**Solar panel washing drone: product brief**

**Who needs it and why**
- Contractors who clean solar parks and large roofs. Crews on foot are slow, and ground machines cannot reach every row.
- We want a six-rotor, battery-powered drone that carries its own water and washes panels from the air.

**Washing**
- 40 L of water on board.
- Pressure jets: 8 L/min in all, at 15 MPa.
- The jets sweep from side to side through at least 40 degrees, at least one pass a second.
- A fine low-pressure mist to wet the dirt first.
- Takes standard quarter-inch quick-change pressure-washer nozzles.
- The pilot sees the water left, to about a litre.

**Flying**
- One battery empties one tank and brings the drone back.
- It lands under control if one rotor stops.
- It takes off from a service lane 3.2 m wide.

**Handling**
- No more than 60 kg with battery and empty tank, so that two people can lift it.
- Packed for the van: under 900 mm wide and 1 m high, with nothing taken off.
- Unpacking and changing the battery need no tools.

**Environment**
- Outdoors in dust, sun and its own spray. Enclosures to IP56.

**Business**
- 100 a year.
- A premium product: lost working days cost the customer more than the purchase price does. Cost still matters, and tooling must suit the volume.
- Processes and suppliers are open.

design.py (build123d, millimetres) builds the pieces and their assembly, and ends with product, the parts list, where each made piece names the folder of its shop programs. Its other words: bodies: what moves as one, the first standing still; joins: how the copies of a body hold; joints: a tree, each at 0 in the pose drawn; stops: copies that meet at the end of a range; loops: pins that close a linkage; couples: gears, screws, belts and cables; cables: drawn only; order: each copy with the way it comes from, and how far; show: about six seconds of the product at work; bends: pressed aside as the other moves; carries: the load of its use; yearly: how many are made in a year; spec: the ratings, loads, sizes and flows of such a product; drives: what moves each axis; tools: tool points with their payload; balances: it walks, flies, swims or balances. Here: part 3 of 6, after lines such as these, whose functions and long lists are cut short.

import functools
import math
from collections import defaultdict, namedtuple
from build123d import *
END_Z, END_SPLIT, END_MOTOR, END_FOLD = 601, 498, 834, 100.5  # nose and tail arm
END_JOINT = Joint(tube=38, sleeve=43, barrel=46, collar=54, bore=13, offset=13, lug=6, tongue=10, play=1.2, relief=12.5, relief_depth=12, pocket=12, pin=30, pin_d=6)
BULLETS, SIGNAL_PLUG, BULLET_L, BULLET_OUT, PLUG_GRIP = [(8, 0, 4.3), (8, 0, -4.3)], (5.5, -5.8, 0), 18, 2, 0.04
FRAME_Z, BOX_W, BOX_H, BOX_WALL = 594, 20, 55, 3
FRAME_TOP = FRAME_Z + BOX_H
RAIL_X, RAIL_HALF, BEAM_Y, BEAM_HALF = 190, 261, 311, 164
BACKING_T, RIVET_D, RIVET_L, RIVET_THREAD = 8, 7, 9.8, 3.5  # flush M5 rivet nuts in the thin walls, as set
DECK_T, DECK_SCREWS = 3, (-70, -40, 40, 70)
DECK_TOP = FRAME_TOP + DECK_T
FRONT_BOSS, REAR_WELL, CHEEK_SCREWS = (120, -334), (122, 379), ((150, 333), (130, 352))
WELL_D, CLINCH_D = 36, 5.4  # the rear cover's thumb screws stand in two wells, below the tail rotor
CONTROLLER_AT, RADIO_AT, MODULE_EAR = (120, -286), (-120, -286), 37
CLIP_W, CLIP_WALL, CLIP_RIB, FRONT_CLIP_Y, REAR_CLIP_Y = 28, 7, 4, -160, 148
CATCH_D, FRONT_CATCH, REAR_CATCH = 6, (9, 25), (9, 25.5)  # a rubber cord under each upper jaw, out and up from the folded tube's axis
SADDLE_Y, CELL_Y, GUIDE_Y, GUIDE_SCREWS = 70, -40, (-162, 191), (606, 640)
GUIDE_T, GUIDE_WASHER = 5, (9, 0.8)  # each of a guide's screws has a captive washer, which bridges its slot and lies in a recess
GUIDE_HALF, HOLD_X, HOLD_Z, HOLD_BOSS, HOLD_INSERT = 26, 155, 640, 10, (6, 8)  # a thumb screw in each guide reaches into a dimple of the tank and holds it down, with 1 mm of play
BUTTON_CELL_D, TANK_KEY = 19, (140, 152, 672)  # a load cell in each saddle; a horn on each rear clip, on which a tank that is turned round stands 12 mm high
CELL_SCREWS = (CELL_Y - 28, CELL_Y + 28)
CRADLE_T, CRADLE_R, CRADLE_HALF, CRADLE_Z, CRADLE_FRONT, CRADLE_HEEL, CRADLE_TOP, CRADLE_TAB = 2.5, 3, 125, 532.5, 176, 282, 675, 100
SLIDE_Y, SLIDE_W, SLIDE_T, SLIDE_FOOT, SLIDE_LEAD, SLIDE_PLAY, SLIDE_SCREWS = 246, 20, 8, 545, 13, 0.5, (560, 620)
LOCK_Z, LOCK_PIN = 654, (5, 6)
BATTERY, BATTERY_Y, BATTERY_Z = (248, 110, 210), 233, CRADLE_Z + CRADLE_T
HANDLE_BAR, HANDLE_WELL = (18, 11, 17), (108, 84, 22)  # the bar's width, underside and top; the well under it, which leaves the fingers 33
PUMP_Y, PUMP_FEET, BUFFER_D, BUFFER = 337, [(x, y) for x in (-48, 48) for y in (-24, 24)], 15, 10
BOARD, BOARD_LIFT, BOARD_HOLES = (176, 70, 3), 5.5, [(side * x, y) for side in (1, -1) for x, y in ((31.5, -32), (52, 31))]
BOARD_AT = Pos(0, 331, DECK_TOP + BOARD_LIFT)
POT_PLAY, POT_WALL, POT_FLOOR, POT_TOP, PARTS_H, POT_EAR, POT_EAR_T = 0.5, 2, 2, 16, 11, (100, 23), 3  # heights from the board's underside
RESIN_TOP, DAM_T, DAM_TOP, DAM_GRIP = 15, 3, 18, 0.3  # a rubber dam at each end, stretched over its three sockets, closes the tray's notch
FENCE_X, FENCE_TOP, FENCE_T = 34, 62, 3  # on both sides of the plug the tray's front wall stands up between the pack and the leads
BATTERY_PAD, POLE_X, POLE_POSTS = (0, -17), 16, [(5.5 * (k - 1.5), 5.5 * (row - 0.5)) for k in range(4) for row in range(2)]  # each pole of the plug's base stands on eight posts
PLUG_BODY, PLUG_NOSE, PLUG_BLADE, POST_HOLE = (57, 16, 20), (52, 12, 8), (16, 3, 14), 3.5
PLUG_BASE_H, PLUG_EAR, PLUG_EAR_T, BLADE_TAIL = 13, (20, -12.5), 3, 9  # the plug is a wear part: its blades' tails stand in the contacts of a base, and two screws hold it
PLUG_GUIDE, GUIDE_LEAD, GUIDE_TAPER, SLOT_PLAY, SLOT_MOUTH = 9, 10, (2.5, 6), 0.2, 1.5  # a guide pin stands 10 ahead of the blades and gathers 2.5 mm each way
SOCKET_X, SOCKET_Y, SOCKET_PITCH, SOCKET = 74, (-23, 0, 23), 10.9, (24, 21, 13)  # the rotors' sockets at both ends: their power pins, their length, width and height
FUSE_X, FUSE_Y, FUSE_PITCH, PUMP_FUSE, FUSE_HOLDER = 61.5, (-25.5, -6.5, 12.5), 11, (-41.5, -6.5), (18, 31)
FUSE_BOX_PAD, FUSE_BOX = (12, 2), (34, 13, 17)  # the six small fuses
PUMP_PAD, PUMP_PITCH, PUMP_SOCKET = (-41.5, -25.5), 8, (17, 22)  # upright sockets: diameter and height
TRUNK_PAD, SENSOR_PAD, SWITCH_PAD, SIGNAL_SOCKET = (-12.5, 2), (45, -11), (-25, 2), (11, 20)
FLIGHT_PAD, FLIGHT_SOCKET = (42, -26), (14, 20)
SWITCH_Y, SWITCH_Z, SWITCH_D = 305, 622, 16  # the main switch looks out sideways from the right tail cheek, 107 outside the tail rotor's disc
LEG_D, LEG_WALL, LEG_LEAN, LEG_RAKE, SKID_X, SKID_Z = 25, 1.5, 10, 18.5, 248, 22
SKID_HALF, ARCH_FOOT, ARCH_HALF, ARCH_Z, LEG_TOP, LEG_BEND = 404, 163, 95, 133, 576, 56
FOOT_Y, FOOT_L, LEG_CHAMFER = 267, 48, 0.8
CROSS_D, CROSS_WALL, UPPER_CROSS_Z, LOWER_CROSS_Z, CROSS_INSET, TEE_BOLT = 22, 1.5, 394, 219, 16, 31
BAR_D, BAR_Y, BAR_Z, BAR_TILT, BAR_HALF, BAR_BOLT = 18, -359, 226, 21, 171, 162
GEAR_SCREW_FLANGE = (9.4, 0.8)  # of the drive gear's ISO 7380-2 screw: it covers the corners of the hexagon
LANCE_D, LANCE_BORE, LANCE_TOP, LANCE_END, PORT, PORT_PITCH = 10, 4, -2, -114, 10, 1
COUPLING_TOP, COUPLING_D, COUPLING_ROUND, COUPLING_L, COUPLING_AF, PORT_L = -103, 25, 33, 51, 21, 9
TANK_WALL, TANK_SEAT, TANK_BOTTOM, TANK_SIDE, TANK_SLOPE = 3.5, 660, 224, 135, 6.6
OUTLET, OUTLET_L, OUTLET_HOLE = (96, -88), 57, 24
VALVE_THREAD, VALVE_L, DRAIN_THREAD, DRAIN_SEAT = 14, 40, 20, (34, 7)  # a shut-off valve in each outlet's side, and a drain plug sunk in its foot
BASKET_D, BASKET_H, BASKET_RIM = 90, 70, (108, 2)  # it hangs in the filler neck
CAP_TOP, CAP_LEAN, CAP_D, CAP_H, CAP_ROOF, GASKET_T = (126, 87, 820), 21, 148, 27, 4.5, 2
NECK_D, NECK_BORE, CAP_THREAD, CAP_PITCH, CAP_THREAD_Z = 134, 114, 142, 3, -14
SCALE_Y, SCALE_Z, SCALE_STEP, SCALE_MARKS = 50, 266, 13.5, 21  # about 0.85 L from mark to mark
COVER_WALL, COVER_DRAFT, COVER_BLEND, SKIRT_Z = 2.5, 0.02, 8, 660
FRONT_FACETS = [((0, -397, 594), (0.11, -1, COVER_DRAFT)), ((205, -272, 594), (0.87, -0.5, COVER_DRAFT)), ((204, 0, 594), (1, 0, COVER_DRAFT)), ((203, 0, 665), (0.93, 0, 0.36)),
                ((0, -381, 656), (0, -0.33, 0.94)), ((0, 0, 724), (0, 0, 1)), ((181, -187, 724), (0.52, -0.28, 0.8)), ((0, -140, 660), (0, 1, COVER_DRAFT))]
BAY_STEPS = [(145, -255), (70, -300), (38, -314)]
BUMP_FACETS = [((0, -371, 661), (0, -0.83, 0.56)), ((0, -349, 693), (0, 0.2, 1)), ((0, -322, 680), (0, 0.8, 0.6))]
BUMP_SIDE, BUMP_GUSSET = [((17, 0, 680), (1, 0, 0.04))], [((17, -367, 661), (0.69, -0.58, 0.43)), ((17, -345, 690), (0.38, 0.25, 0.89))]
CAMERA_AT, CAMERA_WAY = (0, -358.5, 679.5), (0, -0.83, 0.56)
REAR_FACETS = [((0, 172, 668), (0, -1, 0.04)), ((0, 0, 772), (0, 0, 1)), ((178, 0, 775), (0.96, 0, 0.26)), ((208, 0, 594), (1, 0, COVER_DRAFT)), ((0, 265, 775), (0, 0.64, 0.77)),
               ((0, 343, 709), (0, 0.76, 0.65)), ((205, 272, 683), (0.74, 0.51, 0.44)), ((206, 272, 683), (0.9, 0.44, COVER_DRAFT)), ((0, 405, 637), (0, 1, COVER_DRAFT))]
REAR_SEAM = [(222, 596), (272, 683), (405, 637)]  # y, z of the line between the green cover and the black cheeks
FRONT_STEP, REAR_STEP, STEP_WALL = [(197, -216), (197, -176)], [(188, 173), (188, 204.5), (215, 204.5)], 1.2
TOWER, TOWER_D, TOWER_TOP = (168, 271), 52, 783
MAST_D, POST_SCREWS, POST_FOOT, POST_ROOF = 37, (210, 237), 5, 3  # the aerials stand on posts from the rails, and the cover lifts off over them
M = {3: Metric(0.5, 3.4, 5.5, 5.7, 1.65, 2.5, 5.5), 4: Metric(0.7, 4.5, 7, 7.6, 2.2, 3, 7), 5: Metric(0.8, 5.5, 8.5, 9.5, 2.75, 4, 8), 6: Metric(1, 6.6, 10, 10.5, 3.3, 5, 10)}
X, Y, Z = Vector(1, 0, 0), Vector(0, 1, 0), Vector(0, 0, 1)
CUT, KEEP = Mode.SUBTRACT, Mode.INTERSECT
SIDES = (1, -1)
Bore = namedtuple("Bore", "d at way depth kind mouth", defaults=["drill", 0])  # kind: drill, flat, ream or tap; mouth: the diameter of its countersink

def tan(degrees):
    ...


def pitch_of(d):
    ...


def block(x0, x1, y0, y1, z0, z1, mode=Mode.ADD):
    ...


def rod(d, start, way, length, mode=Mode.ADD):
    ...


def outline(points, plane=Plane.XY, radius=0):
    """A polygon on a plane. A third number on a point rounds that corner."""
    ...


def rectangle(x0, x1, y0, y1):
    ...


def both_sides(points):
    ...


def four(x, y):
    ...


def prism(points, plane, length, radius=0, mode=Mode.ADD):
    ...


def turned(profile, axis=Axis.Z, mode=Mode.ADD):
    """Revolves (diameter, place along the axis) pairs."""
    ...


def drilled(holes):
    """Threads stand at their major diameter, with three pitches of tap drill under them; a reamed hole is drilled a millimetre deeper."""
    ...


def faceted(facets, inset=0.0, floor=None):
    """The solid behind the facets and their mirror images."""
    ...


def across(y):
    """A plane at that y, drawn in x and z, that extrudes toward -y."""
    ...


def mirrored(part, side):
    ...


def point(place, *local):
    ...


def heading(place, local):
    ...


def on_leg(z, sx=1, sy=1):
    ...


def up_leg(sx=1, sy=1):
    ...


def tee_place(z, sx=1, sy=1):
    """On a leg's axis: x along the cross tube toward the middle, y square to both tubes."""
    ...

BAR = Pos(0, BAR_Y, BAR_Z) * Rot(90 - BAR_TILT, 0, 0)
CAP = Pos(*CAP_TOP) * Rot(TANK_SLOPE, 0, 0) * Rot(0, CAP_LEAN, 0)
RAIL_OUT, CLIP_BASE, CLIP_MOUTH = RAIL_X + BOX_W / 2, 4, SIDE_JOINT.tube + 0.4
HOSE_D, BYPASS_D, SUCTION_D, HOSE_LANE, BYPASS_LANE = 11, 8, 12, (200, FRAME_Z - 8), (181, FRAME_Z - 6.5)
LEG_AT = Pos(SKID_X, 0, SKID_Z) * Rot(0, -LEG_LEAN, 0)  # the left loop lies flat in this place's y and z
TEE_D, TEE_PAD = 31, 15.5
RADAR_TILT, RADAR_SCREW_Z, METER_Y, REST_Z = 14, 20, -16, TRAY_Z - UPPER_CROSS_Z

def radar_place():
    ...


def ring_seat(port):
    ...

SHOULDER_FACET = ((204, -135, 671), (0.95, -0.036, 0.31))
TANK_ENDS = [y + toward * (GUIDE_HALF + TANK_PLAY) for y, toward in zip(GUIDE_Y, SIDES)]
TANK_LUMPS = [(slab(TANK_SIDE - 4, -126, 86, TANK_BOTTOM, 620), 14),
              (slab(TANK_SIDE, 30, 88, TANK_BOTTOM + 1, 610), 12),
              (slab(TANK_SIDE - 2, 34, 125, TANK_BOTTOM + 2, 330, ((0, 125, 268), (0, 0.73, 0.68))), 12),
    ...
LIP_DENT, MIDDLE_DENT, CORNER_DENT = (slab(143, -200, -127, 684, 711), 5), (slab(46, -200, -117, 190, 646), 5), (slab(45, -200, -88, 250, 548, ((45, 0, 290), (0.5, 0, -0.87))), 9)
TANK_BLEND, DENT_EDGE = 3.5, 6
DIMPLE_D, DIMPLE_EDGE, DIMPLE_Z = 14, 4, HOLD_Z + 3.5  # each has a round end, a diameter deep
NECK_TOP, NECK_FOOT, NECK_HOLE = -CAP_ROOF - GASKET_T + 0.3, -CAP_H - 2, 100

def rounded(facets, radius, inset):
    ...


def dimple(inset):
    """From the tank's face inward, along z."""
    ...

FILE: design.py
@functools.cache
def tank_body(inset):
    """The outside, or what lies that far within it."""
    lumps, dents = [rounded(*lump, inset) for lump in TANK_LUMPS], [rounded(*dent, -inset) for dent in (LIP_DENT, MIDDLE_DENT)]
    dents += [Pos(side * 136, 0, 0) * rounded(*CORNER_DENT, -inset) for side in SIDES]
    neck = Solid.make_cylinder(NECK_D / 2 - inset, 100, Plane(point(CAP, 0, 0, NECK_FOOT - inset), z_dir=heading(CAP, -Z))).split(Plane.XY.offset(740))
    if inset:
        neck = neck.fillet(1.5, neck.edges().filter_by(GeomType.CIRCLE))
    dimples = [Plane((side * HOLD_X, y, DIMPLE_Z), z_dir=inward * Y) * dimple(inset) for y, inward in zip(TANK_ENDS, SIDES) for side in SIDES]
    with BuildPart() as body:
        add(lumps[0])
        for shape, mode, radius in [*((lump, Mode.ADD, TANK_BLEND + inset) for lump in (*lumps[1:], neck)), *((dent, CUT, DENT_EDGE - inset) for dent in dents)]:
            before = body.part
            add(shape, mode=mode)
            fillet(new_edges(before, shape, combined=body.part), radius)
        add(dimples, mode=CUT)
    return body.part


TANK_HOLES = [Bore(NECK_HOLE, point(CAP, 0, 0, NECK_FOOT), heading(CAP, -Z), TANK_WALL + 1), *(Bore(OUTLET_HOLE, (side * OUTLET[0], OUTLET[1], TANK_BOTTOM), Z, TANK_WALL + 2) for side in SIDES)]


def level_marks():
    """Raised ticks up the belly, and more on the shoulder that run out toward the rear."""
    (x, y, z), (out, taper, up) = SHOULDER_FACET
    shoulder = Plane((x - taper / out * (SCALE_Y + 20 - y), SCALE_Y, z), x_dir=(out, 0, up), z_dir=(-up, 0, out))
    return [*(Solid.make_box(1.6, 20 if k % 5 == 0 else 11, 2, Plane((TANK_SIDE - 1, SCALE_Y, SCALE_Z + k * SCALE_STEP - 1))) for k in range(SCALE_MARKS)),
            *(shoulder * Pos(-1.5, -5, rise) * Solid.make_box(1.5, 28, 2) for rise in range(30, 74, 10))]


def make_tank():
    outside, inside = tank_body(0), tank_body(TANK_WALL)
    with BuildPart() as tank:
        add(outside)
        add(inside, mode=CUT)
        add(level_marks())
        drilled(TANK_HOLES)
    return tank.part


NECK_PROFILE = [(NECK_HOLE - 1, NECK_FOOT - TANK_WALL), (NECK_HOLE, NECK_FOOT - TANK_WALL + 0.5), (NECK_HOLE, NECK_FOOT), (NECK_D, NECK_FOOT), (NECK_D, 1 - CAP_H),
                (CAP_THREAD, 1 - CAP_H), (CAP_THREAD, CAP_THREAD_Z - 2), (128, -9), (128, NECK_TOP)]
BASKET_Z = NECK_FOOT + 10
NECK_INSIDE = [(NECK_BORE, NECK_TOP), (NECK_BORE, BASKET_Z), (NECK_HOLE - 4, BASKET_Z), (NECK_HOLE - 6, BASKET_Z - 1), (NECK_HOLE - 6, NECK_FOOT - TANK_WALL)]
CAP_CORE, GASKET = CAP_THREAD - 1.08 * CAP_PITCH, (127, 11.6)
VENT_BOSS, VENT_BORE, VENT_BOSS_H = 12, 7, 3.5  # the gasket, a disc, is stretched over this boss, and the vent valve is pressed into it


def make_filler_neck():
    with BuildPart() as neck:
        turned(NECK_PROFILE + NECK_INSIDE)
    return neck.part

def cap_room(as_moulded):
    bore = [(CAP_CORE - 0.4, -CAP_H)] if as_moulded else [(CAP_THREAD, -CAP_H), (CAP_THREAD, CAP_THREAD_Z), (CAP_CORE, CAP_THREAD_Z), (CAP_CORE, -9.5), (CAP_CORE - 0.8, -9.5)]
    with BuildPart() as room:
        boss = [(VENT_BOSS, -CAP_ROOF), (VENT_BOSS - 0.12, -CAP_ROOF - VENT_BOSS_H), (VENT_BORE, -CAP_ROOF - VENT_BOSS_H), (VENT_BORE - 0.12, -CAP_ROOF)]
        turned([(0, -CAP_H), *bore, (CAP_CORE - 0.85, -8.5), (129, -CAP_ROOF), *boss, (0, -CAP_ROOF)])
    return room.part


def cap_lug():
    rim = CAP_D / 2
    with BuildPart() as lug:
        prism([(38, -CAP_H), (rim + 2, -CAP_H), (rim + 1.2, 6, 3), (rim - 12, 6, 6), (38, -2)], Plane.XZ.offset(-5), 10)
        prism(both_sides([(2.8, -CAP_H), (2, 7)]), Plane.YZ, 90, mode=KEEP)
    return lug.part


def make_filler_cap(as_moulded=False):
    room, lug, rim = cap_room(as_moulded), cap_lug(), CAP_D / 2
    with BuildPart() as cap:
        turned([(0, -0.3), (40, -0.3), (42, -1.2), (46, -1.2), (48, -0.3), (72, -0.3), (76, -1.2), (CAP_D - 16, -1.2), (CAP_D - 0.8, -8), (CAP_D - 0.3, 6.5 - CAP_H), (CAP_D + 0.4, 6 - CAP_H), (CAP_D + 0.6, -CAP_H), (0, -CAP_H)])
        with PolarLocations(0, 4):
            add(lug)
        for turn, half in ((0, 10), (-55, 5)):  # two pairs of ears, for a tether and a catch
            for x in (-half, half):
                extrude(outline(rectangle(x - 1.8, x + 1.8, -rim - 5, 3 - rim), Plane.XY.offset(-CAP_H).rotated((0, 0, turn))), 12, dir=Z, taper=2)
        add(room, mode=CUT)
        rod(3, (0, 0, 0), -Z, CAP_ROOF, CUT)  # the vent
    return cap.part


def make_vent_valve():
    """Lets air in as the tank empties, and no water out; drawn open."""
    with BuildPart() as valve:
        turned([(4.5, 0), (VENT_BORE + 0.2, 0), (VENT_BORE + 0.2, -VENT_BOSS_H), (4, -10), (3, -10), (4.5, -VENT_BOSS_H)])
    return valve.part


def make_cap_gasket():
    with BuildPart() as gasket:
        rod(GASKET[0], (0, 0, 0), Z, GASKET_T)
        rod(GASKET[1], (0, 0, 0), Z, GASKET_T, CUT)
    return gasket.part


OUTLET_PROFILE = [(OUTLET_HOLE - 1, TANK_WALL), (OUTLET_HOLE, TANK_WALL - 0.5), (OUTLET_HOLE, 0), (38, 0), (47, -OUTLET_L)]
OUTLET_PORT_Z, OUTLET_FLAT = -22, 17.5
OUTLET_SUMP = Bore(DRAIN_THREAD - pitch_of(DRAIN_THREAD), (0, 0, TANK_WALL), -Z, TANK_WALL + OUTLET_L)
DRAIN_Z = DRAIN_SEAT[1] - OUTLET_L
DRAIN_HOLES = [Bore(DRAIN_SEAT[0], (0, 0, -OUTLET_L), Z, DRAIN_SEAT[1], "flat"), Bore(DRAIN_THREAD, (0, 0, DRAIN_Z), Z, 17, "tap")]
OUTLET_HOLES = [Bore(20, (0, 26, OUTLET_PORT_Z), -Y, 26 - OUTLET_FLAT, "flat"), Bore(VALVE_THREAD, (0, OUTLET_FLAT, OUTLET_PORT_Z), -Y, 16, "tap")]


def make_outlet():
    with BuildPart() as outlet:
        turned([(0, TANK_WALL), *OUTLET_PROFILE, (0, -OUTLET_L)])
        drilled([OUTLET_SUMP, *DRAIN_HOLES, *OUTLET_HOLES])
    return outlet.part


def make_tank_valve():
    """Its shoulder is z = 0. It is drawn open, its ball and handle one piece with it."""
    with BuildPart() as valve:
        turned([(0, -9), (VALVE_THREAD, -9), (VALVE_THREAD, 0), (19, 0), (19, VALVE_L - 5), (15, VALVE_L - 5), (15, VALVE_L - 2), (18, VALVE_L - 2), (18, VALVE_L), (0, VALVE_L)])
        rod(10, (0, 0, 16), X, 13)
        prism(rectangle(-3, 3, 8, 32), Plane.YZ.offset(13), 7, 2)
        drilled([Bore(9, (0, 0, -9), Z, VALVE_L), Bore(SUCTION_D, (0, 0, VALVE_L), -Z, PUSH_IN)])
    return valve.part


def make_drain_plug():
    """Its shoulder is z = 0, with its captive O-ring in it."""
    with BuildPart() as plug:
        turned([(0, -12), (DRAIN_THREAD - 3, -12), (DRAIN_THREAD, -10.5), (DRAIN_THREAD, 0), (DRAIN_SEAT[0] - 4, 0), (DRAIN_SEAT[0] - 4, 2.5), (0, 2.5)])
        prism(rectangle(-13, 13, -2, 2), Plane.XY.offset(2.5), DRAIN_SEAT[1] - 2.5, 1.5)
    return plug.part


def make_basket():
    rim, t = BASKET_RIM
    with BuildPart() as basket:
        turned([(0, -BASKET_H), (BASKET_D - 10, -BASKET_H), (BASKET_D, 0), (rim, 0), (rim, t), (BASKET_D - 3, t), (BASKET_D - 13, 1.5 - BASKET_H), (0, 1.5 - BASKET_H)])
        with Locations((0, 0, -BASKET_H / 2 - 3)), PolarLocations(BASKET_D / 2 - 5, 8):
            Box(20, 24, BASKET_H - 16, mode=CUT)
    return basket.part


# ======== Covers
def bay(grow, floor):
    """The stepped opening in the front cover, as drafted wells."""
    return [faceted([((x + grow, 0, SKIRT_Z), (1, 0, -COVER_DRAFT)), ((0, y - grow, SKIRT_Z), (0, -1, -COVER_DRAFT))], floor=floor) for x, y in BAY_STEPS]


@functools.cache
def front_body(inset):
    with BuildPart() as body:
        add([faceted(FRONT_FACETS, inset, FRAME_Z - inset), *(faceted(BUMP_FACETS + flank, inset, 650) for flank in (BUMP_SIDE, BUMP_GUSSET))])
        add(faceted(FRONT_FACETS[:3], inset, FRAME_Z - inset), mode=KEEP)
        add(bay(inset, SKIRT_Z - inset), mode=CUT)
    return body.part


def make_cover_boss():
    """Takes a thread-forming screw from below. Its wide foot is glued to the front cover's inner face."""
    foot, depth = 664, 16
    with BuildPart() as boss:
        turned([(3.3, DECK_TOP), (8, DECK_TOP), (8.8, foot), (18, foot), (18, 680), (0, 680), (0, DECK_TOP + depth), (2.9, DECK_TOP + depth)], Axis((*FRONT_BOSS, 0), Z))
        add(front_body(COVER_WALL), mode=KEEP)
    return boss.part


def front_trim():
    """What is open along the front cover's lower edge."""
    with BuildPart() as trim:
        prism([(-223, 580), (-222, FRAME_TOP + 1), (-213, FRAME_TOP + 1), (-212, SKIRT_Z + 1, 8), (-100, SKIRT_Z + 1), (-100, 580)], Plane.YZ.offset(-250), 500)
        block(-160, 160, -325, -100, 580, SKIRT_Z + 1)
        rod(END_JOINT.tube + 3, (0, -410, END_Z), Y, 30)
        prism(both_sides([(END_JOINT.tube / 2 + 1.5, END_Z), (END_JOINT.tube / 2 + 2, 580)]), across(-380), 30)
    return trim.part


def make_cover_rib(path, rise, inside, side=1):
    """A step's wall, thicker toward the top, where it is glued to the cover's inner face."""
    halves = [(z, STEP_WALL / 2 + z * tan(0.5)) for z in (0, rise)]
    with BuildPart() as rib:
        for (x0, y0), (x1, y1) in zip(path, path[1:]):
            loft([outline(rectangle(x0 - half, x1 + half, y0 - half, y1 + half), Plane.XY.offset(FRAME_TOP + 1.5 + z)) for z, half in halves])
        add(inside, mode=KEEP)
    return mirrored(rib.part, side)


def make_front_cover(as_moulded=False):
    outside, inside, trim = front_body(0), front_body(COVER_WALL), front_trim()
    with BuildPart() as cover:
        add(outside)
        add([inside, trim], mode=CUT)
        drilled([CAMERA_HOLE] * (not as_moulded))
    return cover.part


CAMERA_HOLE = Bore(12, Vector(CAMERA_AT) + Vector(CAMERA_WAY), -Vector(CAMERA_WAY), 5, "flat")


WELL_Z = DECK_TOP + COVER_WALL


def rear_hull(inset):
    return faceted(REAR_FACETS, inset, 590 - inset)


@functools.cache
def rear_body(inset):
    with BuildPart() as body:
        add(rear_hull(inset))
        fillet(body.edges().filter_by(Axis.X).group_by(Axis.Z)[-1].sort_by(Axis.Y)[0], COVER_BLEND - inset)
        prism(both_sides([(88 + inset / 3, 776), (70 + inset / 3, 768 - inset)]), across(300), 200, mode=CUT)
        for side in SIDES:
            turned([(0, 680), (TOWER_D + 4 - 2 * inset, 680), (TOWER_D - 2 * inset, TOWER_TOP - 1.5 - inset), (TOWER_D - 3 - 2 * inset, TOWER_TOP - inset), (0, TOWER_TOP - inset)], Axis((side * TOWER[0], TOWER[1], 0), Z))
            turned([(0, WELL_Z - inset), (WELL_D + 2 * inset, WELL_Z - inset), (WELL_D + 3 + 2 * inset, 720 - inset), (0, 720 - inset)], Axis((side * REAR_WELL[0], REAR_WELL[1], 0), Z), CUT)
    return body.part


def below_seam(lift=0.0):
    with BuildPart() as low:
        prism([(REAR_SEAM[0][0] - lift, 560), *((y - lift * (k < 2), z + lift) for k, (y, z) in enumerate(REAR_SEAM)), (430, REAR_SEAM[2][1] + lift), (430, 560)], Plane.YZ.offset(-250), 500)
    return low.part


def rear_trim():
    with BuildPart() as trim:
        add(below_seam(0.3))
        prism([(100, 560), (100, 668), (203, 668, 10), (206, 596), (230, 596), (230, 560)], Plane.YZ.offset(-250), 500)
    return trim.part


def make_rear_cover():
    outside, inside, trim = rear_body(0), rear_body(COVER_WALL), rear_trim()
    with BuildPart() as cover:
        add(outside)
        add([inside, trim], mode=CUT)
        for side in SIDES:
            drilled([Bore(MAST_D + 1.5, (side * TOWER[0], TOWER[1], TOWER_TOP), -Z, COVER_WALL), Bore(M[4].clear, (side * REAR_WELL[0], REAR_WELL[1], WELL_Z), -Z, COVER_WALL)])
    return cover.part


def make_mast_post(side):
    foot, nut = FRAME_TOP + POST_FOOT, TOWER_TOP - POST_ROOF
    with BuildPart() as post:
        block(RAIL_X - BOX_W / 2, RAIL_OUT, POST_SCREWS[0] - 4, RAIL_HALF, FRAME_TOP, foot)
        loft([outline(rectangle(RAIL_X - BOX_W / 2, RAIL_OUT - 2, POST_SCREWS[1] + 6, RAIL_HALF), Plane.XY.offset(foot), 3),
              outline(rectangle(TOWER[0] - 7, TOWER[0] + 7, TOWER[1] - 7, TOWER[1] + 7), Plane.XY.offset(735), 3)])
        prism([(POST_SCREWS[0] - 4, foot), (POST_SCREWS[1] + 12, foot), (POST_SCREWS[1] + 12, foot + 14)], Plane.YZ.offset(RAIL_X - BOX_W / 2), 4)
        turned([(0, 700), (18, 700), (18, 755), (MAST_D - 6, nut - 8), (MAST_D - 6, nut), (MAST_D, nut), (MAST_D, TOWER_TOP), (0, TOWER_TOP)], Axis((*TOWER, 0), Z))
        rod(12.5, (*TOWER, 690), Z, 100, CUT)
        block(TOWER[0] - 9.2, TOWER[0] + 9.2, TOWER[1] - 10.8, TOWER[1] + 20, nut - 6.4, nut, CUT)  # the nut slides in here
        drilled(Bore(M[3].clear, (RAIL_X, y, FRAME_TOP), Z, POST_FOOT) for y in POST_SCREWS)
    return mirrored(post.part, side)


def switch_place(side=-1):
    """On the cheek's slanting side wall, z outward."""
    (x, y, z), (out, back, up) = REAR_FACETS[-2]
    return Plane((side * (x - ((SWITCH_Y - y) * back + (SWITCH_Z - z) * up) / out), SWITCH_Y, SWITCH_Z), z_dir=(side * out, back, up)).location


def make_tail_cheek(side):
    outside, inside, low = rear_hull(0), rear_hull(COVER_WALL), below_seam()
    with BuildPart() as cheek:
        add(outside)
        add(inside, mode=CUT)
        add(low, mode=KEEP)
        block(0.2, 250, 200, 430, FRAME_Z, 700, KEEP)
        prism([(122, 326), (179, 326), (161, 362), (122, 362)], Plane.XY.offset(FRAME_TOP - 8), 8)
        rod(END_JOINT.tube + 3, (0, 390, END_Z), Y, 30, CUT)
        block(0, END_JOINT.tube / 2 + 1.5, 390, 420, 580, END_Z, CUT)
        drilled(Bore(2.3, (x, y, FRAME_TOP), -Z, 8) for x, y in CHEEK_SCREWS)
        drilled([Bore(SWITCH_D + 0.3, switch_place(1).position, heading(switch_place(1), -Z), COVER_WALL + 1)] * (side < 0))
    return mirrored(cheek.part, side)


# ======== Bought units
PLUG_AT = BOARD_AT * Pos(*BATTERY_PAD, BOARD[2])


def blade_slots(depth, at=Vector(), play=0.0):
    for side in SIDES:
        with Locations(at + X * side * POLE_X):
            Box(PLUG_BLADE[0] + 2 * play, PLUG_BLADE[1], depth, align=(Align.CENTER, Align.CENTER, Align.MIN), mode=CUT)


def centred(width, depth):
    return rectangle(-width / 2, width / 2, -depth / 2, depth / 2)


def make_battery():
    width, depth, height = BATTERY
    groove, floor, socket = SLIDE_W / 2 + SLIDE_PLAY, CRADLE_HALF - SLIDE_T - SLIDE_PLAY, PLUG_AT.position - Vector(0, BATTERY_Y, BATTERY_Z) + Z * PLUG_BODY[2]
    flared = both_sides([(groove + 8, 0), (groove, 20), (groove, CRADLE_TOP + 3 - BATTERY_Z)])
    (bar, under, over), grip, roof = HANDLE_BAR, HANDLE_WELL[0] / 2, PLUG_NOSE[2] + 0.5
    with BuildPart() as pack:
        prism(centred(width, depth), Plane.XY, height, 8)
        chamfer(pack.edges().group_by(Axis.Z)[-1] + pack.edges().group_by(Axis.Z)[0], 5)
        prism(centred(*HANDLE_WELL[:2]), Plane.XY.offset(height), -HANDLE_WELL[2], 12, CUT)
        prism([*both_sides([(grip + 14, height), (grip + 6, height + over, 4)]), *both_sides([(grip, height), (grip, height + under, 6)])[::-1]], across(bar / 2), bar)
        prism([(depth / 2 - 1, socket.Z), (socket.Y + 12, socket.Z), (socket.Y + 12, socket.Z + 36), (depth / 2 - 1, socket.Z + 50)], Plane.YZ.offset(-30), 60)  # its socket floats by 1.5 mm
        with Locations(socket):
            block(-PLUG_NOSE[0] / 2 - 0.2, PLUG_NOSE[0] / 2 + 0.2, -PLUG_NOSE[1] / 2 - 0.2, PLUG_NOSE[1] / 2 + 0.2, 0, roof, CUT)
        blade_slots(PLUG_NOSE[2] + PLUG_BLADE[2] + 1, socket, SLOT_PLAY)
        drilled([Bore(PLUG_GUIDE + 0.2, socket + Z * roof, Z, PLUG_BLADE[2] + GUIDE_LEAD + 0.5, mouth=PLUG_GUIDE + 2)])
        for side in SIDES:
            slot = Plane(socket + Vector(side * POLE_X, 0, roof))
            loft([outline(centred(PLUG_BLADE[0] + 2 * (SLOT_PLAY + flare), PLUG_BLADE[1] + 2 * flare), slot.offset(SLOT_MOUTH - flare)) for flare in (SLOT_MOUTH, 0)], mode=CUT)
            prism([(SLIDE_Y - BATTERY_Y + y, z) for y, z in flared], Plane.YZ.offset(side * (floor + 5) - 5), 10, mode=CUT)
            drilled([Bore(LOCK_PIN[0] + 0.3, (side * floor, SLIDE_Y - BATTERY_Y, LOCK_Z - BATTERY_Z), -side * X, LOCK_PIN[1], mouth=LOCK_PIN[0] + 2)])
    return pack.part


def plug_footprint():
    return rectangle(-PLUG_BODY[0] / 2, PLUG_BODY[0] / 2, PLUG_EAR[1] - 4.5, PLUG_BODY[1] / 2)


def make_plug_base():
    with BuildPart() as base:
        prism(plug_footprint(), Plane.XY, PLUG_BASE_H, 2)
        blade_slots(BLADE_TAIL, Z * (PLUG_BASE_H - BLADE_TAIL))
        drilled(Bore(3, (side * PLUG_EAR[0], PLUG_EAR[1], PLUG_BASE_H), -Z, 7) for side in SIDES)
    return base.part


def make_battery_plug():
    """The guide pin meets the pack's floating socket first, then the blades, and last the nose, which seals and carries the signal pins."""
    nose, (gather, taper) = PLUG_BODY[2] + PLUG_NOSE[2], GUIDE_TAPER
    tip = nose + PLUG_BLADE[2] + GUIDE_LEAD
    with BuildPart() as plug:
        prism(plug_footprint(), Plane.XY.offset(PLUG_BASE_H), PLUG_EAR_T, 2)
        prism(centred(*PLUG_BODY[:2]), Plane.XY.offset(PLUG_BASE_H), PLUG_BODY[2] - PLUG_BASE_H, 2)
        prism(centred(*PLUG_NOSE[:2]), Plane.XY.offset(PLUG_BODY[2]), PLUG_NOSE[2], 3)
        chamfer(plug.edges().group_by(Axis.Z)[-1], 1.5)
        turned([(0, nose), (PLUG_GUIDE, nose), (PLUG_GUIDE, tip - taper), (PLUG_GUIDE - 2 * gather, tip), (0, tip)])
        blade_slots(nose)
        drilled(Bore(M[3].clear, (side * PLUG_EAR[0], PLUG_EAR[1], PLUG_BASE_H), Z, PLUG_EAR_T) for side in SIDES)
    return plug.part


def make_plug_blade():
    (width, thick, _), tail, tip = PLUG_BLADE, PLUG_BASE_H - BLADE_TAIL, PLUG_BODY[2] + PLUG_NOSE[2] + PLUG_BLADE[2]
    with BuildPart() as blade:
        prism(both_sides([(0.5, tail), (thick / 2, tail + 2), (thick / 2, tip - 2), (0.5, tip)]), Plane.YZ.offset(-width / 2), width)
        prism(both_sides([(width / 2 - 1, tail), (width / 2, tail + 2), (width / 2, tip - 3), (width / 2 - 1.5, tip)]), across(thick), 2 * thick, mode=KEEP)
    return blade.part


def make_fuse_holder():  # with its fuse and its screw cap
    d, height = FUSE_HOLDER
    with BuildPart() as holder:
        turned([(0, 0), (d, 0), (d, height - 9), (d - 1.5, height - 9), (d - 1.5, height - 8), (d, height - 8), (d, height - 1.5), (d - 3, height), (0, height)])
        block(-6, 6, -1, 1, height - 2, height, CUT)
    return holder.part


def make_fuse_box():  # with its fuses and its lid
    length, width, height = FUSE_BOX
    with BuildPart() as box:
        prism(centred(length, width), Plane.XY, height - 3, 2)
        prism(centred(length - 1, width - 1), Plane.XY.offset(height - 3), 3, 2)
    return box.part


def make_plunger():
    """Its shoulder is z = 0. The pin and knob that pull back are one piece with it."""
    reach = CRADLE_T + SLIDE_T
    with BuildPart() as plunger:
        turned([(0, -reach - LOCK_PIN[1]), (LOCK_PIN[0] - 1, -reach - LOCK_PIN[1]), (LOCK_PIN[0], 0.5 - reach - LOCK_PIN[1]), (LOCK_PIN[0], -reach), (PORT, -reach), (PORT, 13), (21, 17), (21, 21), (16, 23), (0, 23)])
        with BuildSketch():
            RegularPolygon(6.5, 6, major_radius=False)
        extrude(amount=5)
    return plunger.part


INLET_Z, PRESSURE_PORT, BYPASS_PORT, PUMP_W = 54, (32, 58), (32, -24, 76), 38
METER_PORT, METER_DEPTH, METER_LINE, FORK_L, SUCTION_BORE, PUSH_IN = 11, 28, -10, 62, 10, 14  # a hose goes that far into a push-in socket
PRESSURE_PORTS = [Bore(PORT, (side * PRESSURE_PORT[0], -PUMP_W, PRESSURE_PORT[1]), Y, PORT_L + 1.5, "tap") for side in SIDES]


def make_pump():
    """Stands on z = 0, its motor on -x. Its inside is."""
    with BuildPart() as pump:
        prism(rectangle(-60, 60, -PUMP_W, PUMP_W), Plane.XY, 10, 8)
        rod(72, (-130, 0, 44), X, 85)
        prism(rectangle(-8, PUMP_W, 4, 82), Plane.YZ.offset(-45), 100, 12)
        for k in range(6):
            rod(2 * PUMP_W, (-122 + 13 * k, 0, 44), X, 5)
        drilled(Bore(4, (x, y, 0), Z, 9) for x, y in PUMP_FEET)
    return pump.part


def make_pump_head():
    with BuildPart() as head:
        prism(rectangle(-44, 44, 16, BYPASS_PORT[2]), across(-8), PUMP_W - 8, 6)
        for x in (-14, 0, 14):  # valve caps
            rod(12, (x, BYPASS_PORT[1], BYPASS_PORT[2]), Z, 5)
        rod(24, (44, -23, 40), X, 26)  # the unloader
        drilled([*map(ring_seat, PRESSURE_PORTS), *PRESSURE_PORTS])
        for side in SIDES:  # flush push-in sockets
            drilled([Bore(SUCTION_D, (side * METER_PORT, -PUMP_W, INLET_Z), Y, PUSH_IN), Bore(BYPASS_D, (side * BYPASS_PORT[0], *BYPASS_PORT[1:]), -Z, PUSH_IN - 3)])
    return head.part


def make_buffer():
    with BuildPart() as buffer:
        turned([(4, 0), (BUFFER_D, 0), (BUFFER_D, BUFFER), (4, BUFFER), (4, BUFFER + 8), (0, BUFFER + 8), (0, 4), (4, 4)])
    return buffer.part


def make_socket():
    """Lies on the board: its pins at x = 0, its mouth toward +x."""
    length, width, height = SOCKET
    with BuildPart() as socket:
        block(-2.5, length - 2.5, -width / 2, width / 2, 0, height)
        extrude(plug_key(0), 12, dir=-X, mode=CUT)
    return socket.part


def plug_key(grip):
    half = 9 + grip / 2
    top = SOCKET[2] - 1.2
    return outline([(-half, 1.2), (half, 1.2), (half, top), (-6, top), (-half, top - 2.8)], Plane.YZ.offset(SOCKET[0] - 2.5))


PLUG_END = SOCKET[0] + 8.5


def make_lead_plug():
    with BuildPart() as plug:
        extrude(plug_key(PLUG_GRIP), 12, dir=-X)
        prism(rectangle(-SOCKET[1] / 2, SOCKET[1] / 2, 0.5, SOCKET[2]), Plane.YZ.offset(SOCKET[0] - 2.5), 11, 3)
    return plug.part


def make_round_socket(d, height):  # with its plug in it
    with BuildPart() as socket:
        turned([(0, 0), (d, 0), (d, height - 5), (d - 1, height - 5), (d - 1, height - 1), (d - 3, height), (0, height)])
    return socket.part


def make_main_switch():
    with BuildPart() as switch:
        turned([(0, -24), (SWITCH_D - 3, -24), (SWITCH_D - 3, -12), (SWITCH_D, -12), (SWITCH_D, 0), (22, 0), (22, 2), (12, 2), (12, 6), (24, 6), (24, 10), (18, 12), (0, 12)])
    return switch.part


def make_module(length, width, height, ears=False, holes=()):
    """A sealed electronics case on z = 0."""
    with BuildPart() as case:
        prism(rectangle(-length / 2, length / 2, -width / 2, width / 2), Plane.XY, height, 5)
        chamfer(case.edges().group_by(Axis.Z)[-1], 2)
        prism(rectangle(7 - length / 2, length / 2 - 7, 7 - width / 2, width / 2 - 7), Plane.XY.offset(height - 0.6), 1, 3, CUT)
        seam = outline(rectangle(-length / 2, length / 2, -width / 2, width / 2), Plane.XY.offset(4), 5)
        extrude(seam - offset(seam, -0.6, mode=Mode.PRIVATE), 0.8, dir=Z, mode=CUT)
        if ears:
            prism(rectangle(-MODULE_EAR - 4.5, MODULE_EAR + 4.5, -6, 6), Plane.XY, 2.5, 3)
            drilled(Bore(M[3].clear, (end * MODULE_EAR, 0, 0), Z, 2.5) for end in SIDES)
        drilled(Bore(3, (x, y, 0), Z, 6) for x, y in holes)
    return case.part


def make_flow_meter():
    """Its back is y = 0, its two channels run along z."""
    with BuildPart() as meter:
        prism(rectangle(-25, 25, -METER_DEPTH, 0), Plane.XY.offset(-34), 62, 4)
        for side in SIDES:
            rod(18, (side * METER_PORT, METER_LINE, -52), Z, 96)
            drilled([Bore(SUCTION_BORE, (side * METER_PORT, METER_LINE, -52), Z, 96), *(Bore(SUCTION_D, (side * METER_PORT, METER_LINE, z), way, PUSH_IN) for z, way in ((-52, Z), (44, -Z)))])
            rod(3, (side * 20, 0, -21), -Y, 6, CUT)
            lid = outline([(-5, -30), (-5, 24), (13 - METER_DEPTH, 24), (5 - METER_DEPTH, 14), (5 - METER_DEPTH, -30)], Plane.YZ.offset(side * 25), 2)
            extrude(lid - offset(lid, -0.8, mode=Mode.PRIVATE), 0.6, dir=-side * X, mode=CUT)  # the seam round each side's lid
        rod(12, (0, 0, 0), -Y, 4, CUT)
    return meter.part


def make_y_fitting():
    with BuildPart() as fitting:
        for side in SIDES:
            rod(18, (side * METER_PORT, 0, 0), -Z, 24)
        prism(both_sides([(19, -22), (8, -36)]), across(7), 14)
        rod(18, (0, 0, -30), -Z, FORK_L - 30)
        for side in SIDES:
            rod(SUCTION_D, (side * METER_PORT, 0, 0), -Z, PUSH_IN, CUT)
            rod(SUCTION_BORE - 1, (side * METER_PORT, 0, -12), Vector(-side * METER_PORT, 0, -24), 27, CUT)
        rod(SUCTION_BORE, (0, 0, -FORK_L), Z, FORK_L - 33, CUT)
        rod(SUCTION_D, (0, 0, -FORK_L), Z, PUSH_IN, CUT)
    return fitting.part


UPPER_FORK, LOWER_FORK = Vector(0, on_leg(UPPER_CROSS_Z).Y + METER_Y + METER_LINE, UPPER_CROSS_Z - 88), Vector(0, 60, TANK_BOTTOM + OUTLET_PORT_Z)
STRAINER_HALF, STRAINER_D, STRAINER_H = 30, 34, 54
STRAINER_AT = LOWER_FORK + Y * (FORK_L + 2 + STRAINER_HALF)


def make_strainer_head():
    """The water runs along y."""
    with BuildPart() as head:
        rod(18, (0, -STRAINER_HALF, 0), Y, 2 * STRAINER_HALF)
        turned([(0, 11), (STRAINER_D - 6, 11), (STRAINER_D, 8), (STRAINER_D, -12), (0, -12)])
        rod(STRAINER_D - 8, (0, 0, -12), Z, 20, CUT)
        drilled([Bore(SUCTION_BORE, (0, -STRAINER_HALF, 0), Y, 2 * STRAINER_HALF), *(Bore(SUCTION_D, (0, end * STRAINER_HALF, 0), -end * Y, PUSH_IN) for end in SIDES)])
    return head.part


def make_strainer_bowl():  # without its thread and its cartridge
    with BuildPart() as bowl:
        turned([(0, -STRAINER_H), (STRAINER_D - 8, -STRAINER_H), (STRAINER_D - 2, -24), (STRAINER_D + 2, -24), (STRAINER_D + 2, -12), (STRAINER_D - 7, -12), (STRAINER_D - 12, 2 - STRAINER_H), (0, 2 - STRAINER_H)])
        with Locations((0, 0, -18)), PolarLocations(STRAINER_D / 2 + 1, 12):
            Box(2, 3, 12, mode=CUT)
    return bowl.part


def make_suction_pipe():
    start = STRAINER_AT + Y * (STRAINER_HALF - PUSH_IN)
    with BuildPart() as pipe:
        with BuildLine() as path:
            FilletPolyline(start, (0, UPPER_FORK.Y, LOWER_FORK.Z), UPPER_FORK - Z * (FORK_L - PUSH_IN), radius=40)
        with BuildSketch(Plane(start, z_dir=Y)):
            Circle(SUCTION_D / 2)
            Circle(SUCTION_BORE / 2, mode=CUT)
        sweep(path=path.wire())
    return pipe.part


def make_ring(outside, inside, height):
    with BuildPart() as ring:
        turned([(inside, 0), (outside, 0), (outside, height), (inside, height)])
    return ring.part


def make_o_ring(bore, cord):
    with BuildPart() as ring:
        Torus((bore + cord) / 2, cord / 2)
    return ring.part


def make_catch():
    with BuildPart() as cord:
        rod(CATCH_D, (0, 0, 0), Z, CLIP_W)
    return cord.part


def make_cable_bush(hole):
    with BuildPart() as bush:
        turned([(hole - 1, -BOX_WALL), (hole, -BOX_WALL), (hole, 0), (hole - 1, 0), (hole - 2, -1), (hole - 2, 1 - BOX_WALL)])
    return bush.part


def make_mast():
    with BuildPart() as mast:
        turned([(0, -12), (12, -12), (12, 0), (MAST_D, 0), (MAST_D - 1, 1.5), (24, 2.5), (24, 30), (22, 31), (0, 31)])
    return mast.part


def make_camera():
    with BuildPart() as camera:
        turned([(0, 0), (11.9, 0), (11.9, -COVER_WALL - 0.1), (14, -COVER_WALL - 0.1), (14, -15), (0, -15)])
    return camera.part


def make_load_cell():
    height = TANK_SEAT - FRAME_TOP
    with BuildPart() as cell:
        prism(both_sides([(34, 0), (34, 3), (22, 3), (19, height)]), Plane.YZ.offset(-9), 18)
        prism(rectangle(-13, 13, 3.5, 7.5), Plane.YZ.offset(-9), 18, 1.9, CUT)
        drilled(Bore(M[3].clear, (0, y - CELL_Y, 0), Z, 3) for y in CELL_SCREWS)
    return cell.part


def make_button_cell():
    height = TANK_SEAT - FRAME_TOP
    with BuildPart() as cell:
        turned([(0, 0), (BUTTON_CELL_D, 0), (BUTTON_CELL_D, height - 1), (BUTTON_CELL_D - 1, height), (0, height)])
    return cell.part


def pole_posts():
    return [(side * POLE_X + x, y) for side in SIDES for x, y in POLE_POSTS]


def socket_rows():
    """Each rotor's side of the board, and the y of its socket and of its fuse."""
    return [(side, y, fuse) for side in SIDES for y, fuse in zip(SOCKET_Y, FUSE_Y)]


def make_power_board():
    plated = [*((POST_HOLE, BATTERY_PAD[0] + x, BATTERY_PAD[1] + y) for x, y in pole_posts())]
    for end in SIDES:
        plated += [(POST_HOLE, PUMP_PAD[0] + end * PUMP_PITCH / 2, PUMP_PAD[1]), (POST_HOLE, PUMP_FUSE[0], PUMP_FUSE[1] + end * FUSE_PITCH / 2)]
        for side, y, fuse in socket_rows():
            plated += [(POST_HOLE, side * SOCKET_X, y + end * SOCKET_PITCH / 2), (POST_HOLE, side * FUSE_X + end * FUSE_PITCH / 2, fuse)]
    with BuildPart() as board:
        prism(board_corners(0), Plane.XY, BOARD[2])
        drilled(Bore(d, (x, y, 0), Z, BOARD[2]) for d, x, y in [*plated, *((3.2, x, y) for x, y in BOARD_HOLES)])
    return board.part


def board_corners(grow):
    return rectangle(-BOARD[0] / 2 - grow, BOARD[0] / 2 + grow, -BOARD[1] / 2 - grow, BOARD[1] / 2 + grow)


POT_X, POT_Y = BOARD[0] / 2 + POT_PLAY, BOARD[1] / 2 + POT_PLAY


def dam_outline():
    """Drawn across the board and up from its underside."""
    with BuildSketch() as dam:
        add(outline(rectangle(-POT_Y - 0.1, POT_Y + 0.1, -POT_FLOOR, DAM_TOP)))
        with Locations(*((y, BOARD[2] + SOCKET[2] / 2) for y in SOCKET_Y)):
            Rectangle(SOCKET[1] - DAM_GRIP, SOCKET[2] - DAM_GRIP, mode=CUT)
    return dam.sketch


def make_end_dam():
    with BuildPart() as dam:
        extrude(dam_outline(), DAM_T)
    return dam.part


def pot_pegs(mode):
    for x, y in BOARD_HOLES:
        turned([(0, -POT_FLOOR), (6, -POT_FLOOR), (6, 0), (2.8, 0), (2.8, BOARD[2]), (2, BOARD[2] + 1), (0, BOARD[2] + 1)], Axis((x, y, 0), Z), mode)


def make_power_tray():
    with BuildPart() as tray:
        reach, front, notch = POT_X + DAM_T + POT_WALL, -POT_Y - POT_WALL, SOCKET_Y[-1] + SOCKET[1] / 2 + 0.2
        prism(rectangle(-reach, reach, front, -front), Plane.XY.offset(-BOARD_LIFT), BOARD_LIFT + POT_TOP, 2)
        for side in SIDES:
            fence = [(-POT_Y, -BOARD_LIFT), (-POT_Y, FENCE_TOP), (-POT_Y - 1, FENCE_TOP), (-POT_Y - FENCE_T, FENCE_TOP - 8), (-POT_Y - FENCE_T, -BOARD_LIFT)]
            prism(fence, Plane.YZ.offset(side * FENCE_X), side * (reach - 2 - FENCE_X))
        for x, y in four(*POT_EAR):
            prism(rectangle(x - math.copysign(16, x), x + math.copysign(5, x), y - 6, y + 6), Plane.XY.offset(-BOARD_LIFT), POT_EAR_T, 3)
        block(-POT_X - DAM_T, POT_X + DAM_T, -POT_Y, POT_Y, -POT_FLOOR, POT_TOP, CUT)
        block(-reach, reach, -notch, notch, BOARD[2] - POT_PLAY, POT_TOP, CUT)
        pot_pegs(Mode.ADD)
        drilled([*(Bore(M[3].clear, (x, y, -BOARD_LIFT), Z, POT_EAR_T) for x, y in four(*POT_EAR)), *(Bore(7, (x, BEAM_Y - BOARD_AT.position.Y, -BOARD_LIFT), Z, 2) for x in DECK_SCREWS)])
    return tray.part

UPRIGHTS = [("Pump socket", PUMP_PAD, PUMP_SOCKET), ("Flight socket", FLIGHT_PAD, FLIGHT_SOCKET), *(("Signal socket", pad, SIGNAL_SOCKET) for pad in (TRUNK_PAD, SENSOR_PAD, SWITCH_PAD)),
            *(("Rotor fuse", (side * FUSE_X, y), FUSE_HOLDER) for side, _, y in socket_rows()), ("Pump fuse", PUMP_FUSE, FUSE_HOLDER)]


def make_potting():  # it fills the room between the board's parts and their leads too, which is left empty
    half = BOARD[1] / 2 - 0.5
    with BuildPart() as resin:
        block(-POT_X, POT_X, -POT_Y, POT_Y, -POT_FLOOR, RESIN_TOP)
        pot_pegs(CUT)
        prism(board_corners(0), Plane.XY, BOARD[2], mode=CUT)
        block(2.5 - SOCKET_X, SOCKET_X - 2.5, -half, half, BOARD[2], BOARD[2] + PARTS_H, CUT)
        block(-SOCKET_X - 8, SOCKET_X + 8, -half, half, 0.5 - POT_FLOOR, 0, CUT)
        for side, y, _ in socket_rows():
            block(side * (SOCKET_X - 2.5), side * (SOCKET_X + SOCKET[0]), y - SOCKET[1] / 2, y + SOCKET[1] / 2, BOARD[2], BOARD[2] + SOCKET[2], CUT)
        for pad, corners in ((BATTERY_PAD, plug_footprint()), (FUSE_BOX_PAD, centred(*FUSE_BOX[:2]))):
            prism(corners, Plane((*pad, BOARD[2])), POT_TOP, 2, CUT)
        drilled(Bore(d, (*pad, BOARD[2]), Z, POT_TOP) for _, pad, (d, _) in UPRIGHTS)
    return resin.part


# ======== Standard parts
def key_socket(across_flats, top, depth):
    with BuildSketch(Plane.XY.offset(top)) as hexagon:
        RegularPolygon(across_flats / 2, 6, major_radius=False)
    extrude(hexagon.sketch, -depth, mode=CUT)


def make_cap_screw(d, length):
    with BuildPart() as screw:
        turned([(0, -length), (d, -length), (d, 0), (M[d].head, 0), (M[d].head, 0.9 * d), (M[d].head - 0.2 * d, d), (0, d)])
        key_socket(M[d].key, d, 0.55 * d)
    return screw.part


def make_button_screw(d, length):
    size = M[d]
    with BuildPart() as screw:
        turned([(0, -length), (d, -length), (d, 0), (size.button, 0), (size.button, 0.15 * size.dome), (0.75 * size.button, 0.7 * size.dome), (0.8 * d, size.dome), (0, size.dome)])
        key_socket(size.key - 0.5, size.dome, 0.6 * size.dome)
    return screw.part


def make_flanged_screw(d, length):
    size, (flange, t) = M[d], GEAR_SCREW_FLANGE
    with BuildPart() as screw:
        turned([(0, -length), (d, -length), (d, 0), (flange, 0), (flange, t), (size.button, t), (0.8 * d, size.dome), (0, size.dome)])
        key_socket(size.key - 0.5, size.dome, 0.6 * size.dome)
    return screw.part


def make_washer_screw(d, length):
    """It bears with its captive washer, which is one piece with it."""
    washer, t = GUIDE_WASHER
    with BuildPart() as screw:
        turned([(0, t - length), (d, t - length), (d, 0), (washer, 0), (washer, t), (M[d].head, t), (M[d].head, t + 0.9 * d), (M[d].head - 0.2 * d, t + d), (0, t + d)])
        key_socket(M[d].key, t + d, 0.55 * d)
    return screw.part


def make_tapping_screw(d, length):
    with BuildPart() as screw:
        turned([(0, -length), (0.2 * d, -length), (d, 0.8 * d - length), (d, 0), (1.9 * d, 0), (1.9 * d, 0.48 * d), (1.25 * d, 0.83 * d), (0, 0.83 * d)])
        for turn in (0, 90):
            with Locations(Location((0, 0, 0.83 * d), (0, 0, turn))):
                Box(d, 0.25 * d, d, mode=CUT)
    return screw.part


SHOULDER = {6: (5, 8, 10, 4.5), 5: (4, 8, 9, 4)}  # shoulder: thread, its length, the head's diameter and height


def make_shoulder_screw(d, length):
    thread, reach, head, height = SHOULDER[d]
    with BuildPart() as screw:
        turned([(0, -reach), (thread, -reach), (thread, 0), (d - 0.02, 0), (d - 0.02, length), (head, length), (head, length + height - 0.5), (head - 1, length + height), (0, length + height)])
        key_socket(d / 2, length + height, 2.4)
    return screw.part


def make_thumb_screw(d, length, height, disc):
    with BuildPart() as screw:
        turned([(0, -length), (d, -length), (d, 0), (2 * d, 0), (2 * d, height - disc), (4 * d, height - disc), (4 * d, height), (0, height)])
        with Locations((0, 0, height - disc / 2)), PolarLocations(2 * d, 36):
            Box(0.6, 0.6, disc, rotation=(0, 0, 45), mode=CUT)
    return screw.part


def make_set_screw(d, length):
    with BuildPart() as screw:
        turned([(0, 0), (d, 0), (d, 0.2 * d - length), (0.6 * d, -length), (0, -length)])
        key_socket(d / 2, 0, 0.5 * d)
    return screw.part


def make_nut(d, across_flats, height):
    with BuildPart() as nut:
        with BuildSketch():
            RegularPolygon(across_flats / 2, 6, major_radius=False)
            Circle(d / 2, mode=CUT)
        extrude(amount=height)
    return nut.part


def make_lock_nut(d, hexagon_h, height):
    collar = 0.94 * M[d].nut
    with BuildPart() as nut:
        with BuildSketch():
            RegularPolygon(M[d].nut / 2, 6, major_radius=False)
        extrude(amount=hexagon_h)
        turned([(0, 0), (collar, 0), (collar, height - 0.55), (collar - 1.1, height), (0, height)])
        rod(d, (0, 0, 0), Z, height, CUT)
    return nut.part


def make_pin(length, d):
    with BuildPart() as pin:
        turned([(0, 0), (0.8 * d, 0), (d, 0.1 * d), (d, length - 0.1 * d), (0.8 * d, length), (0, length)])
    return pin.part


def make_insert(d, outside, length):
    with BuildPart() as insert:
        turned([(d, 0), (outside, 0), (outside, -length), (d, -length)])
    return insert.part


def make_rivet_nut():  # without its thin head and the fold behind the wall
    with BuildPart() as nut:
        turned([(5.3, 0), (RIVET_D, 0), (RIVET_D, -RIVET_L), (5, -RIVET_L), (5, -RIVET_THREAD), (5.3, -RIVET_THREAD)])
    return nut.part


def make_clinch_nut():
    with BuildPart() as nut:
        turned([(4, -0.9), (CLINCH_D, -0.9), (CLINCH_D, 0), (7.9, 0), (7.9, 2), (4, 2)])
    return nut.part


# ======== Putting it together: each copy's place and body, what joins it, and the order. Screws and studs that go into metal are set with threadlocker
PLACES, BODIES, JOINS, JOINTS, STOPS, ORDER, DRIVES, CABLES = defaultdict(list), {"frame": []}, [], [], [], [], [], []
CORNERS, CATCHES, BENDS = {}, {}, []


def xyz(vector):
    return [round(v, 4) for v in vector]


def fit(steps, name, places, way=Z, travel=40, body="frame", **how):
    """One step that puts copies of a piece in place, coming from way (in the first copy's own axes)."""
    places = places if isinstance(places, list) else [places]
    names = [f"{name}-{len(PLACES[name]) + k + 1}" for k in range(len(places))]
    PLACES[name] += places
    BODIES.setdefault(body, []).extend(names)
    steps.append({"put": names, **(how or {"from": xyz(heading(places[0], way).normalized()), "travel": travel})})
    return names if len(names) > 1 else names[0]


def fit_unit(steps, parts, way=Z, travel=40):
    """The parts of one bought unit, each (name, place, body), in one step."""
    single = []
    names = [fit(single, name, place, way, travel, body) for name, place, body in parts]
    steps.append({**single[0], "put": names})
    return names


def fit_group(steps, name, inner, way, travel):
    steps += [{"group": name, "steps": inner}, {"put": ["@" + name], "from": xyz(Vector(way).normalized()), "travel": travel}]


def fasten(steps, name, place, spots, way, body="frame", travel=None):
    """Screws, nuts or washers that bear on these spots of a place, their heads toward way."""
    length = float(name.rpartition("x")[2]) if name.rpartition("x")[2].replace(".", "").isdigit() else 10
    return fit(steps, name, [place * Plane(spot, z_dir=way).location for spot in spots], Z, travel or length + 4, body)


def cross_bolt(steps, place, spots, half, way=Y, length=40):
    fasten(steps, f"Button screw M4x{length}", place, [Vector(spot) - way * half for spot in spots], -way)
    fasten(steps, "Lock nut M4", place, [Vector(spot) + way * half for spot in spots], way)


def hinge(name, on, moves, place, axis=Z, **more):
    JOINTS.append({"name": name, "type": "hinge", "on": on, "moves": moves, "at": xyz(place.position), "axis": xyz(heading(place, axis)), **more})
    return JOINTS[-1]


HERE, HALF_TURN = Pos(), Rot(0, 0, 180)
TUBE_TEES = [("Front cross tube", UPPER_CROSS_Z, -1), ("Upper cross tube", UPPER_CROSS_Z, 1), ("Lower cross tube", LOWER_CROSS_Z, 1)]
METER_AT, RADAR_AT = (Pos(0, on_leg(z).Y, z) for z in (UPPER_CROSS_Z, LOWER_CROSS_Z))


def fit_leg(side):
    steps = []
    leg = fit(steps, "Leg loop", (HERE if side > 0 else HALF_TURN) * LEG_AT)
    for end in SIDES:
        JOINS.append([fit(steps, "Foot", Plane((side * SKID_X, end * FOOT_Y, SKID_Z), z_dir=Y).location, along=leg), leg, "press"])
    fit(steps, "Left bar clamp" if side > 0 else "Right bar clamp", BAR, heading(BAR.inverse(), up_leg(side, -1)), 420)
    for _, z, end in reversed(TUBE_TEES):
        place = tee_place(z, side, end)
        fit(steps, "Tee", place, heading(place.inverse(), up_leg(side, end)), 1.1 * (LEG_TOP - z) + 25)
    return steps


def fit_landing_gear():
    ORDER.extend(fit_leg(1))
    for name, z, end in TUBE_TEES:
        fit(ORDER, name, Pos(0, on_leg(z, 1, end).Y, z) * Rot(end * LEG_RAKE, 0, 0), -X, 40)
    bar = fit(ORDER, "Swing bar", BAR, -X, 30)
    fit(ORDER, "Meter bracket", METER_AT, -X, 200)
    fit(ORDER, "Radar bracket", RADAR_AT, -X, 250)
    JOINS.append([fit(ORDER, "Gear case", BAR, -X, 200), bar, "clamp"])
    fit_group(ORDER, "right leg", fit_leg(-1), -X, 60)
    for side in SIDES:
        for _, z, end in TUBE_TEES:
            place = tee_place(z, side, end)
            cross_bolt(ORDER, place, [(0, 0, 0), (TEE_BOLT, 0, 0)], TEE_PAD + 0.5, Y if heading(place, Y).Y > 0 else -Y)
        place = tee_place(LOWER_CROSS_Z, side, -1)
        cross_bolt(ORDER, place, [(0, 0, 0)], TEE_PAD + 0.5, Y if heading(place, Y).Y > 0 else -Y)
    cross_bolt(ORDER, BAR, [(side * BAR_BOLT, 0, 0) for side in SIDES], 13, -Y, 35)
    for place in (METER_AT, RADAR_AT):
        cross_bolt(ORDER, place, [(0, 0, 0)], TEE_PAD + 0.5)
    meter = fit(ORDER, "Flow meter", METER_AT * Pos(0, METER_Y, 0), -Y)
    fasten(ORDER, "Screw M3x8", METER_AT, [(side * 20, METER_Y + 4, -21) for side in SIDES], Y)
    channels = Pos(UPPER_FORK)
    pipes = fit(ORDER, "Meter pipe", [channels * Pos(side * METER_PORT, 0, -PUSH_IN) for side in SIDES], -Z, 20)
    fork = fit(ORDER, "Y fitting", channels, -Z, 20)
    JOINS.extend([pipe, other, "press"] for pipe in pipes for other in (meter, fork))  # a push-in fitting grips with its collet and seals with its ring
    suction = fit(ORDER, "Suction pipe", HERE, -Z, 20)
    strainer, _ = fit_unit(ORDER, [(name, Pos(STRAINER_AT), "frame") for name in ("Strainer head", "Strainer bowl")], -Y, 20)
    JOINS.extend([suction, other, "press"] for other in (fork, strainer))
    nipple = fit(ORDER, "Strainer pipe", Pos(STRAINER_AT - Y * (STRAINER_HALF - PUSH_IN)) * Rot(90, 0, 0), Z, 20)
    JOINS.extend([nipple, other, "press"] for other in (strainer, fit(ORDER, "Y fitting", Pos(LOWER_FORK) * Rot(90, 0, 0), Z, 20)))
    fit(ORDER, "Rear radar", RADAR_AT * radar_place() * Rot(-90, 0, 0))
    fasten(ORDER, "Screw M3x8", RADAR_AT * radar_place(), [(side * 25, -4, RADAR_SCREW_Z) for side in SIDES], -Y)
    fit(ORDER, "Height radar", RADAR_AT * Pos(0, -14, -24) * Rot(180, 0, 0))
    fasten(ORDER, "Screw M3x8", RADAR_AT, [(side * 29, -24, -20) for side in SIDES], Z)
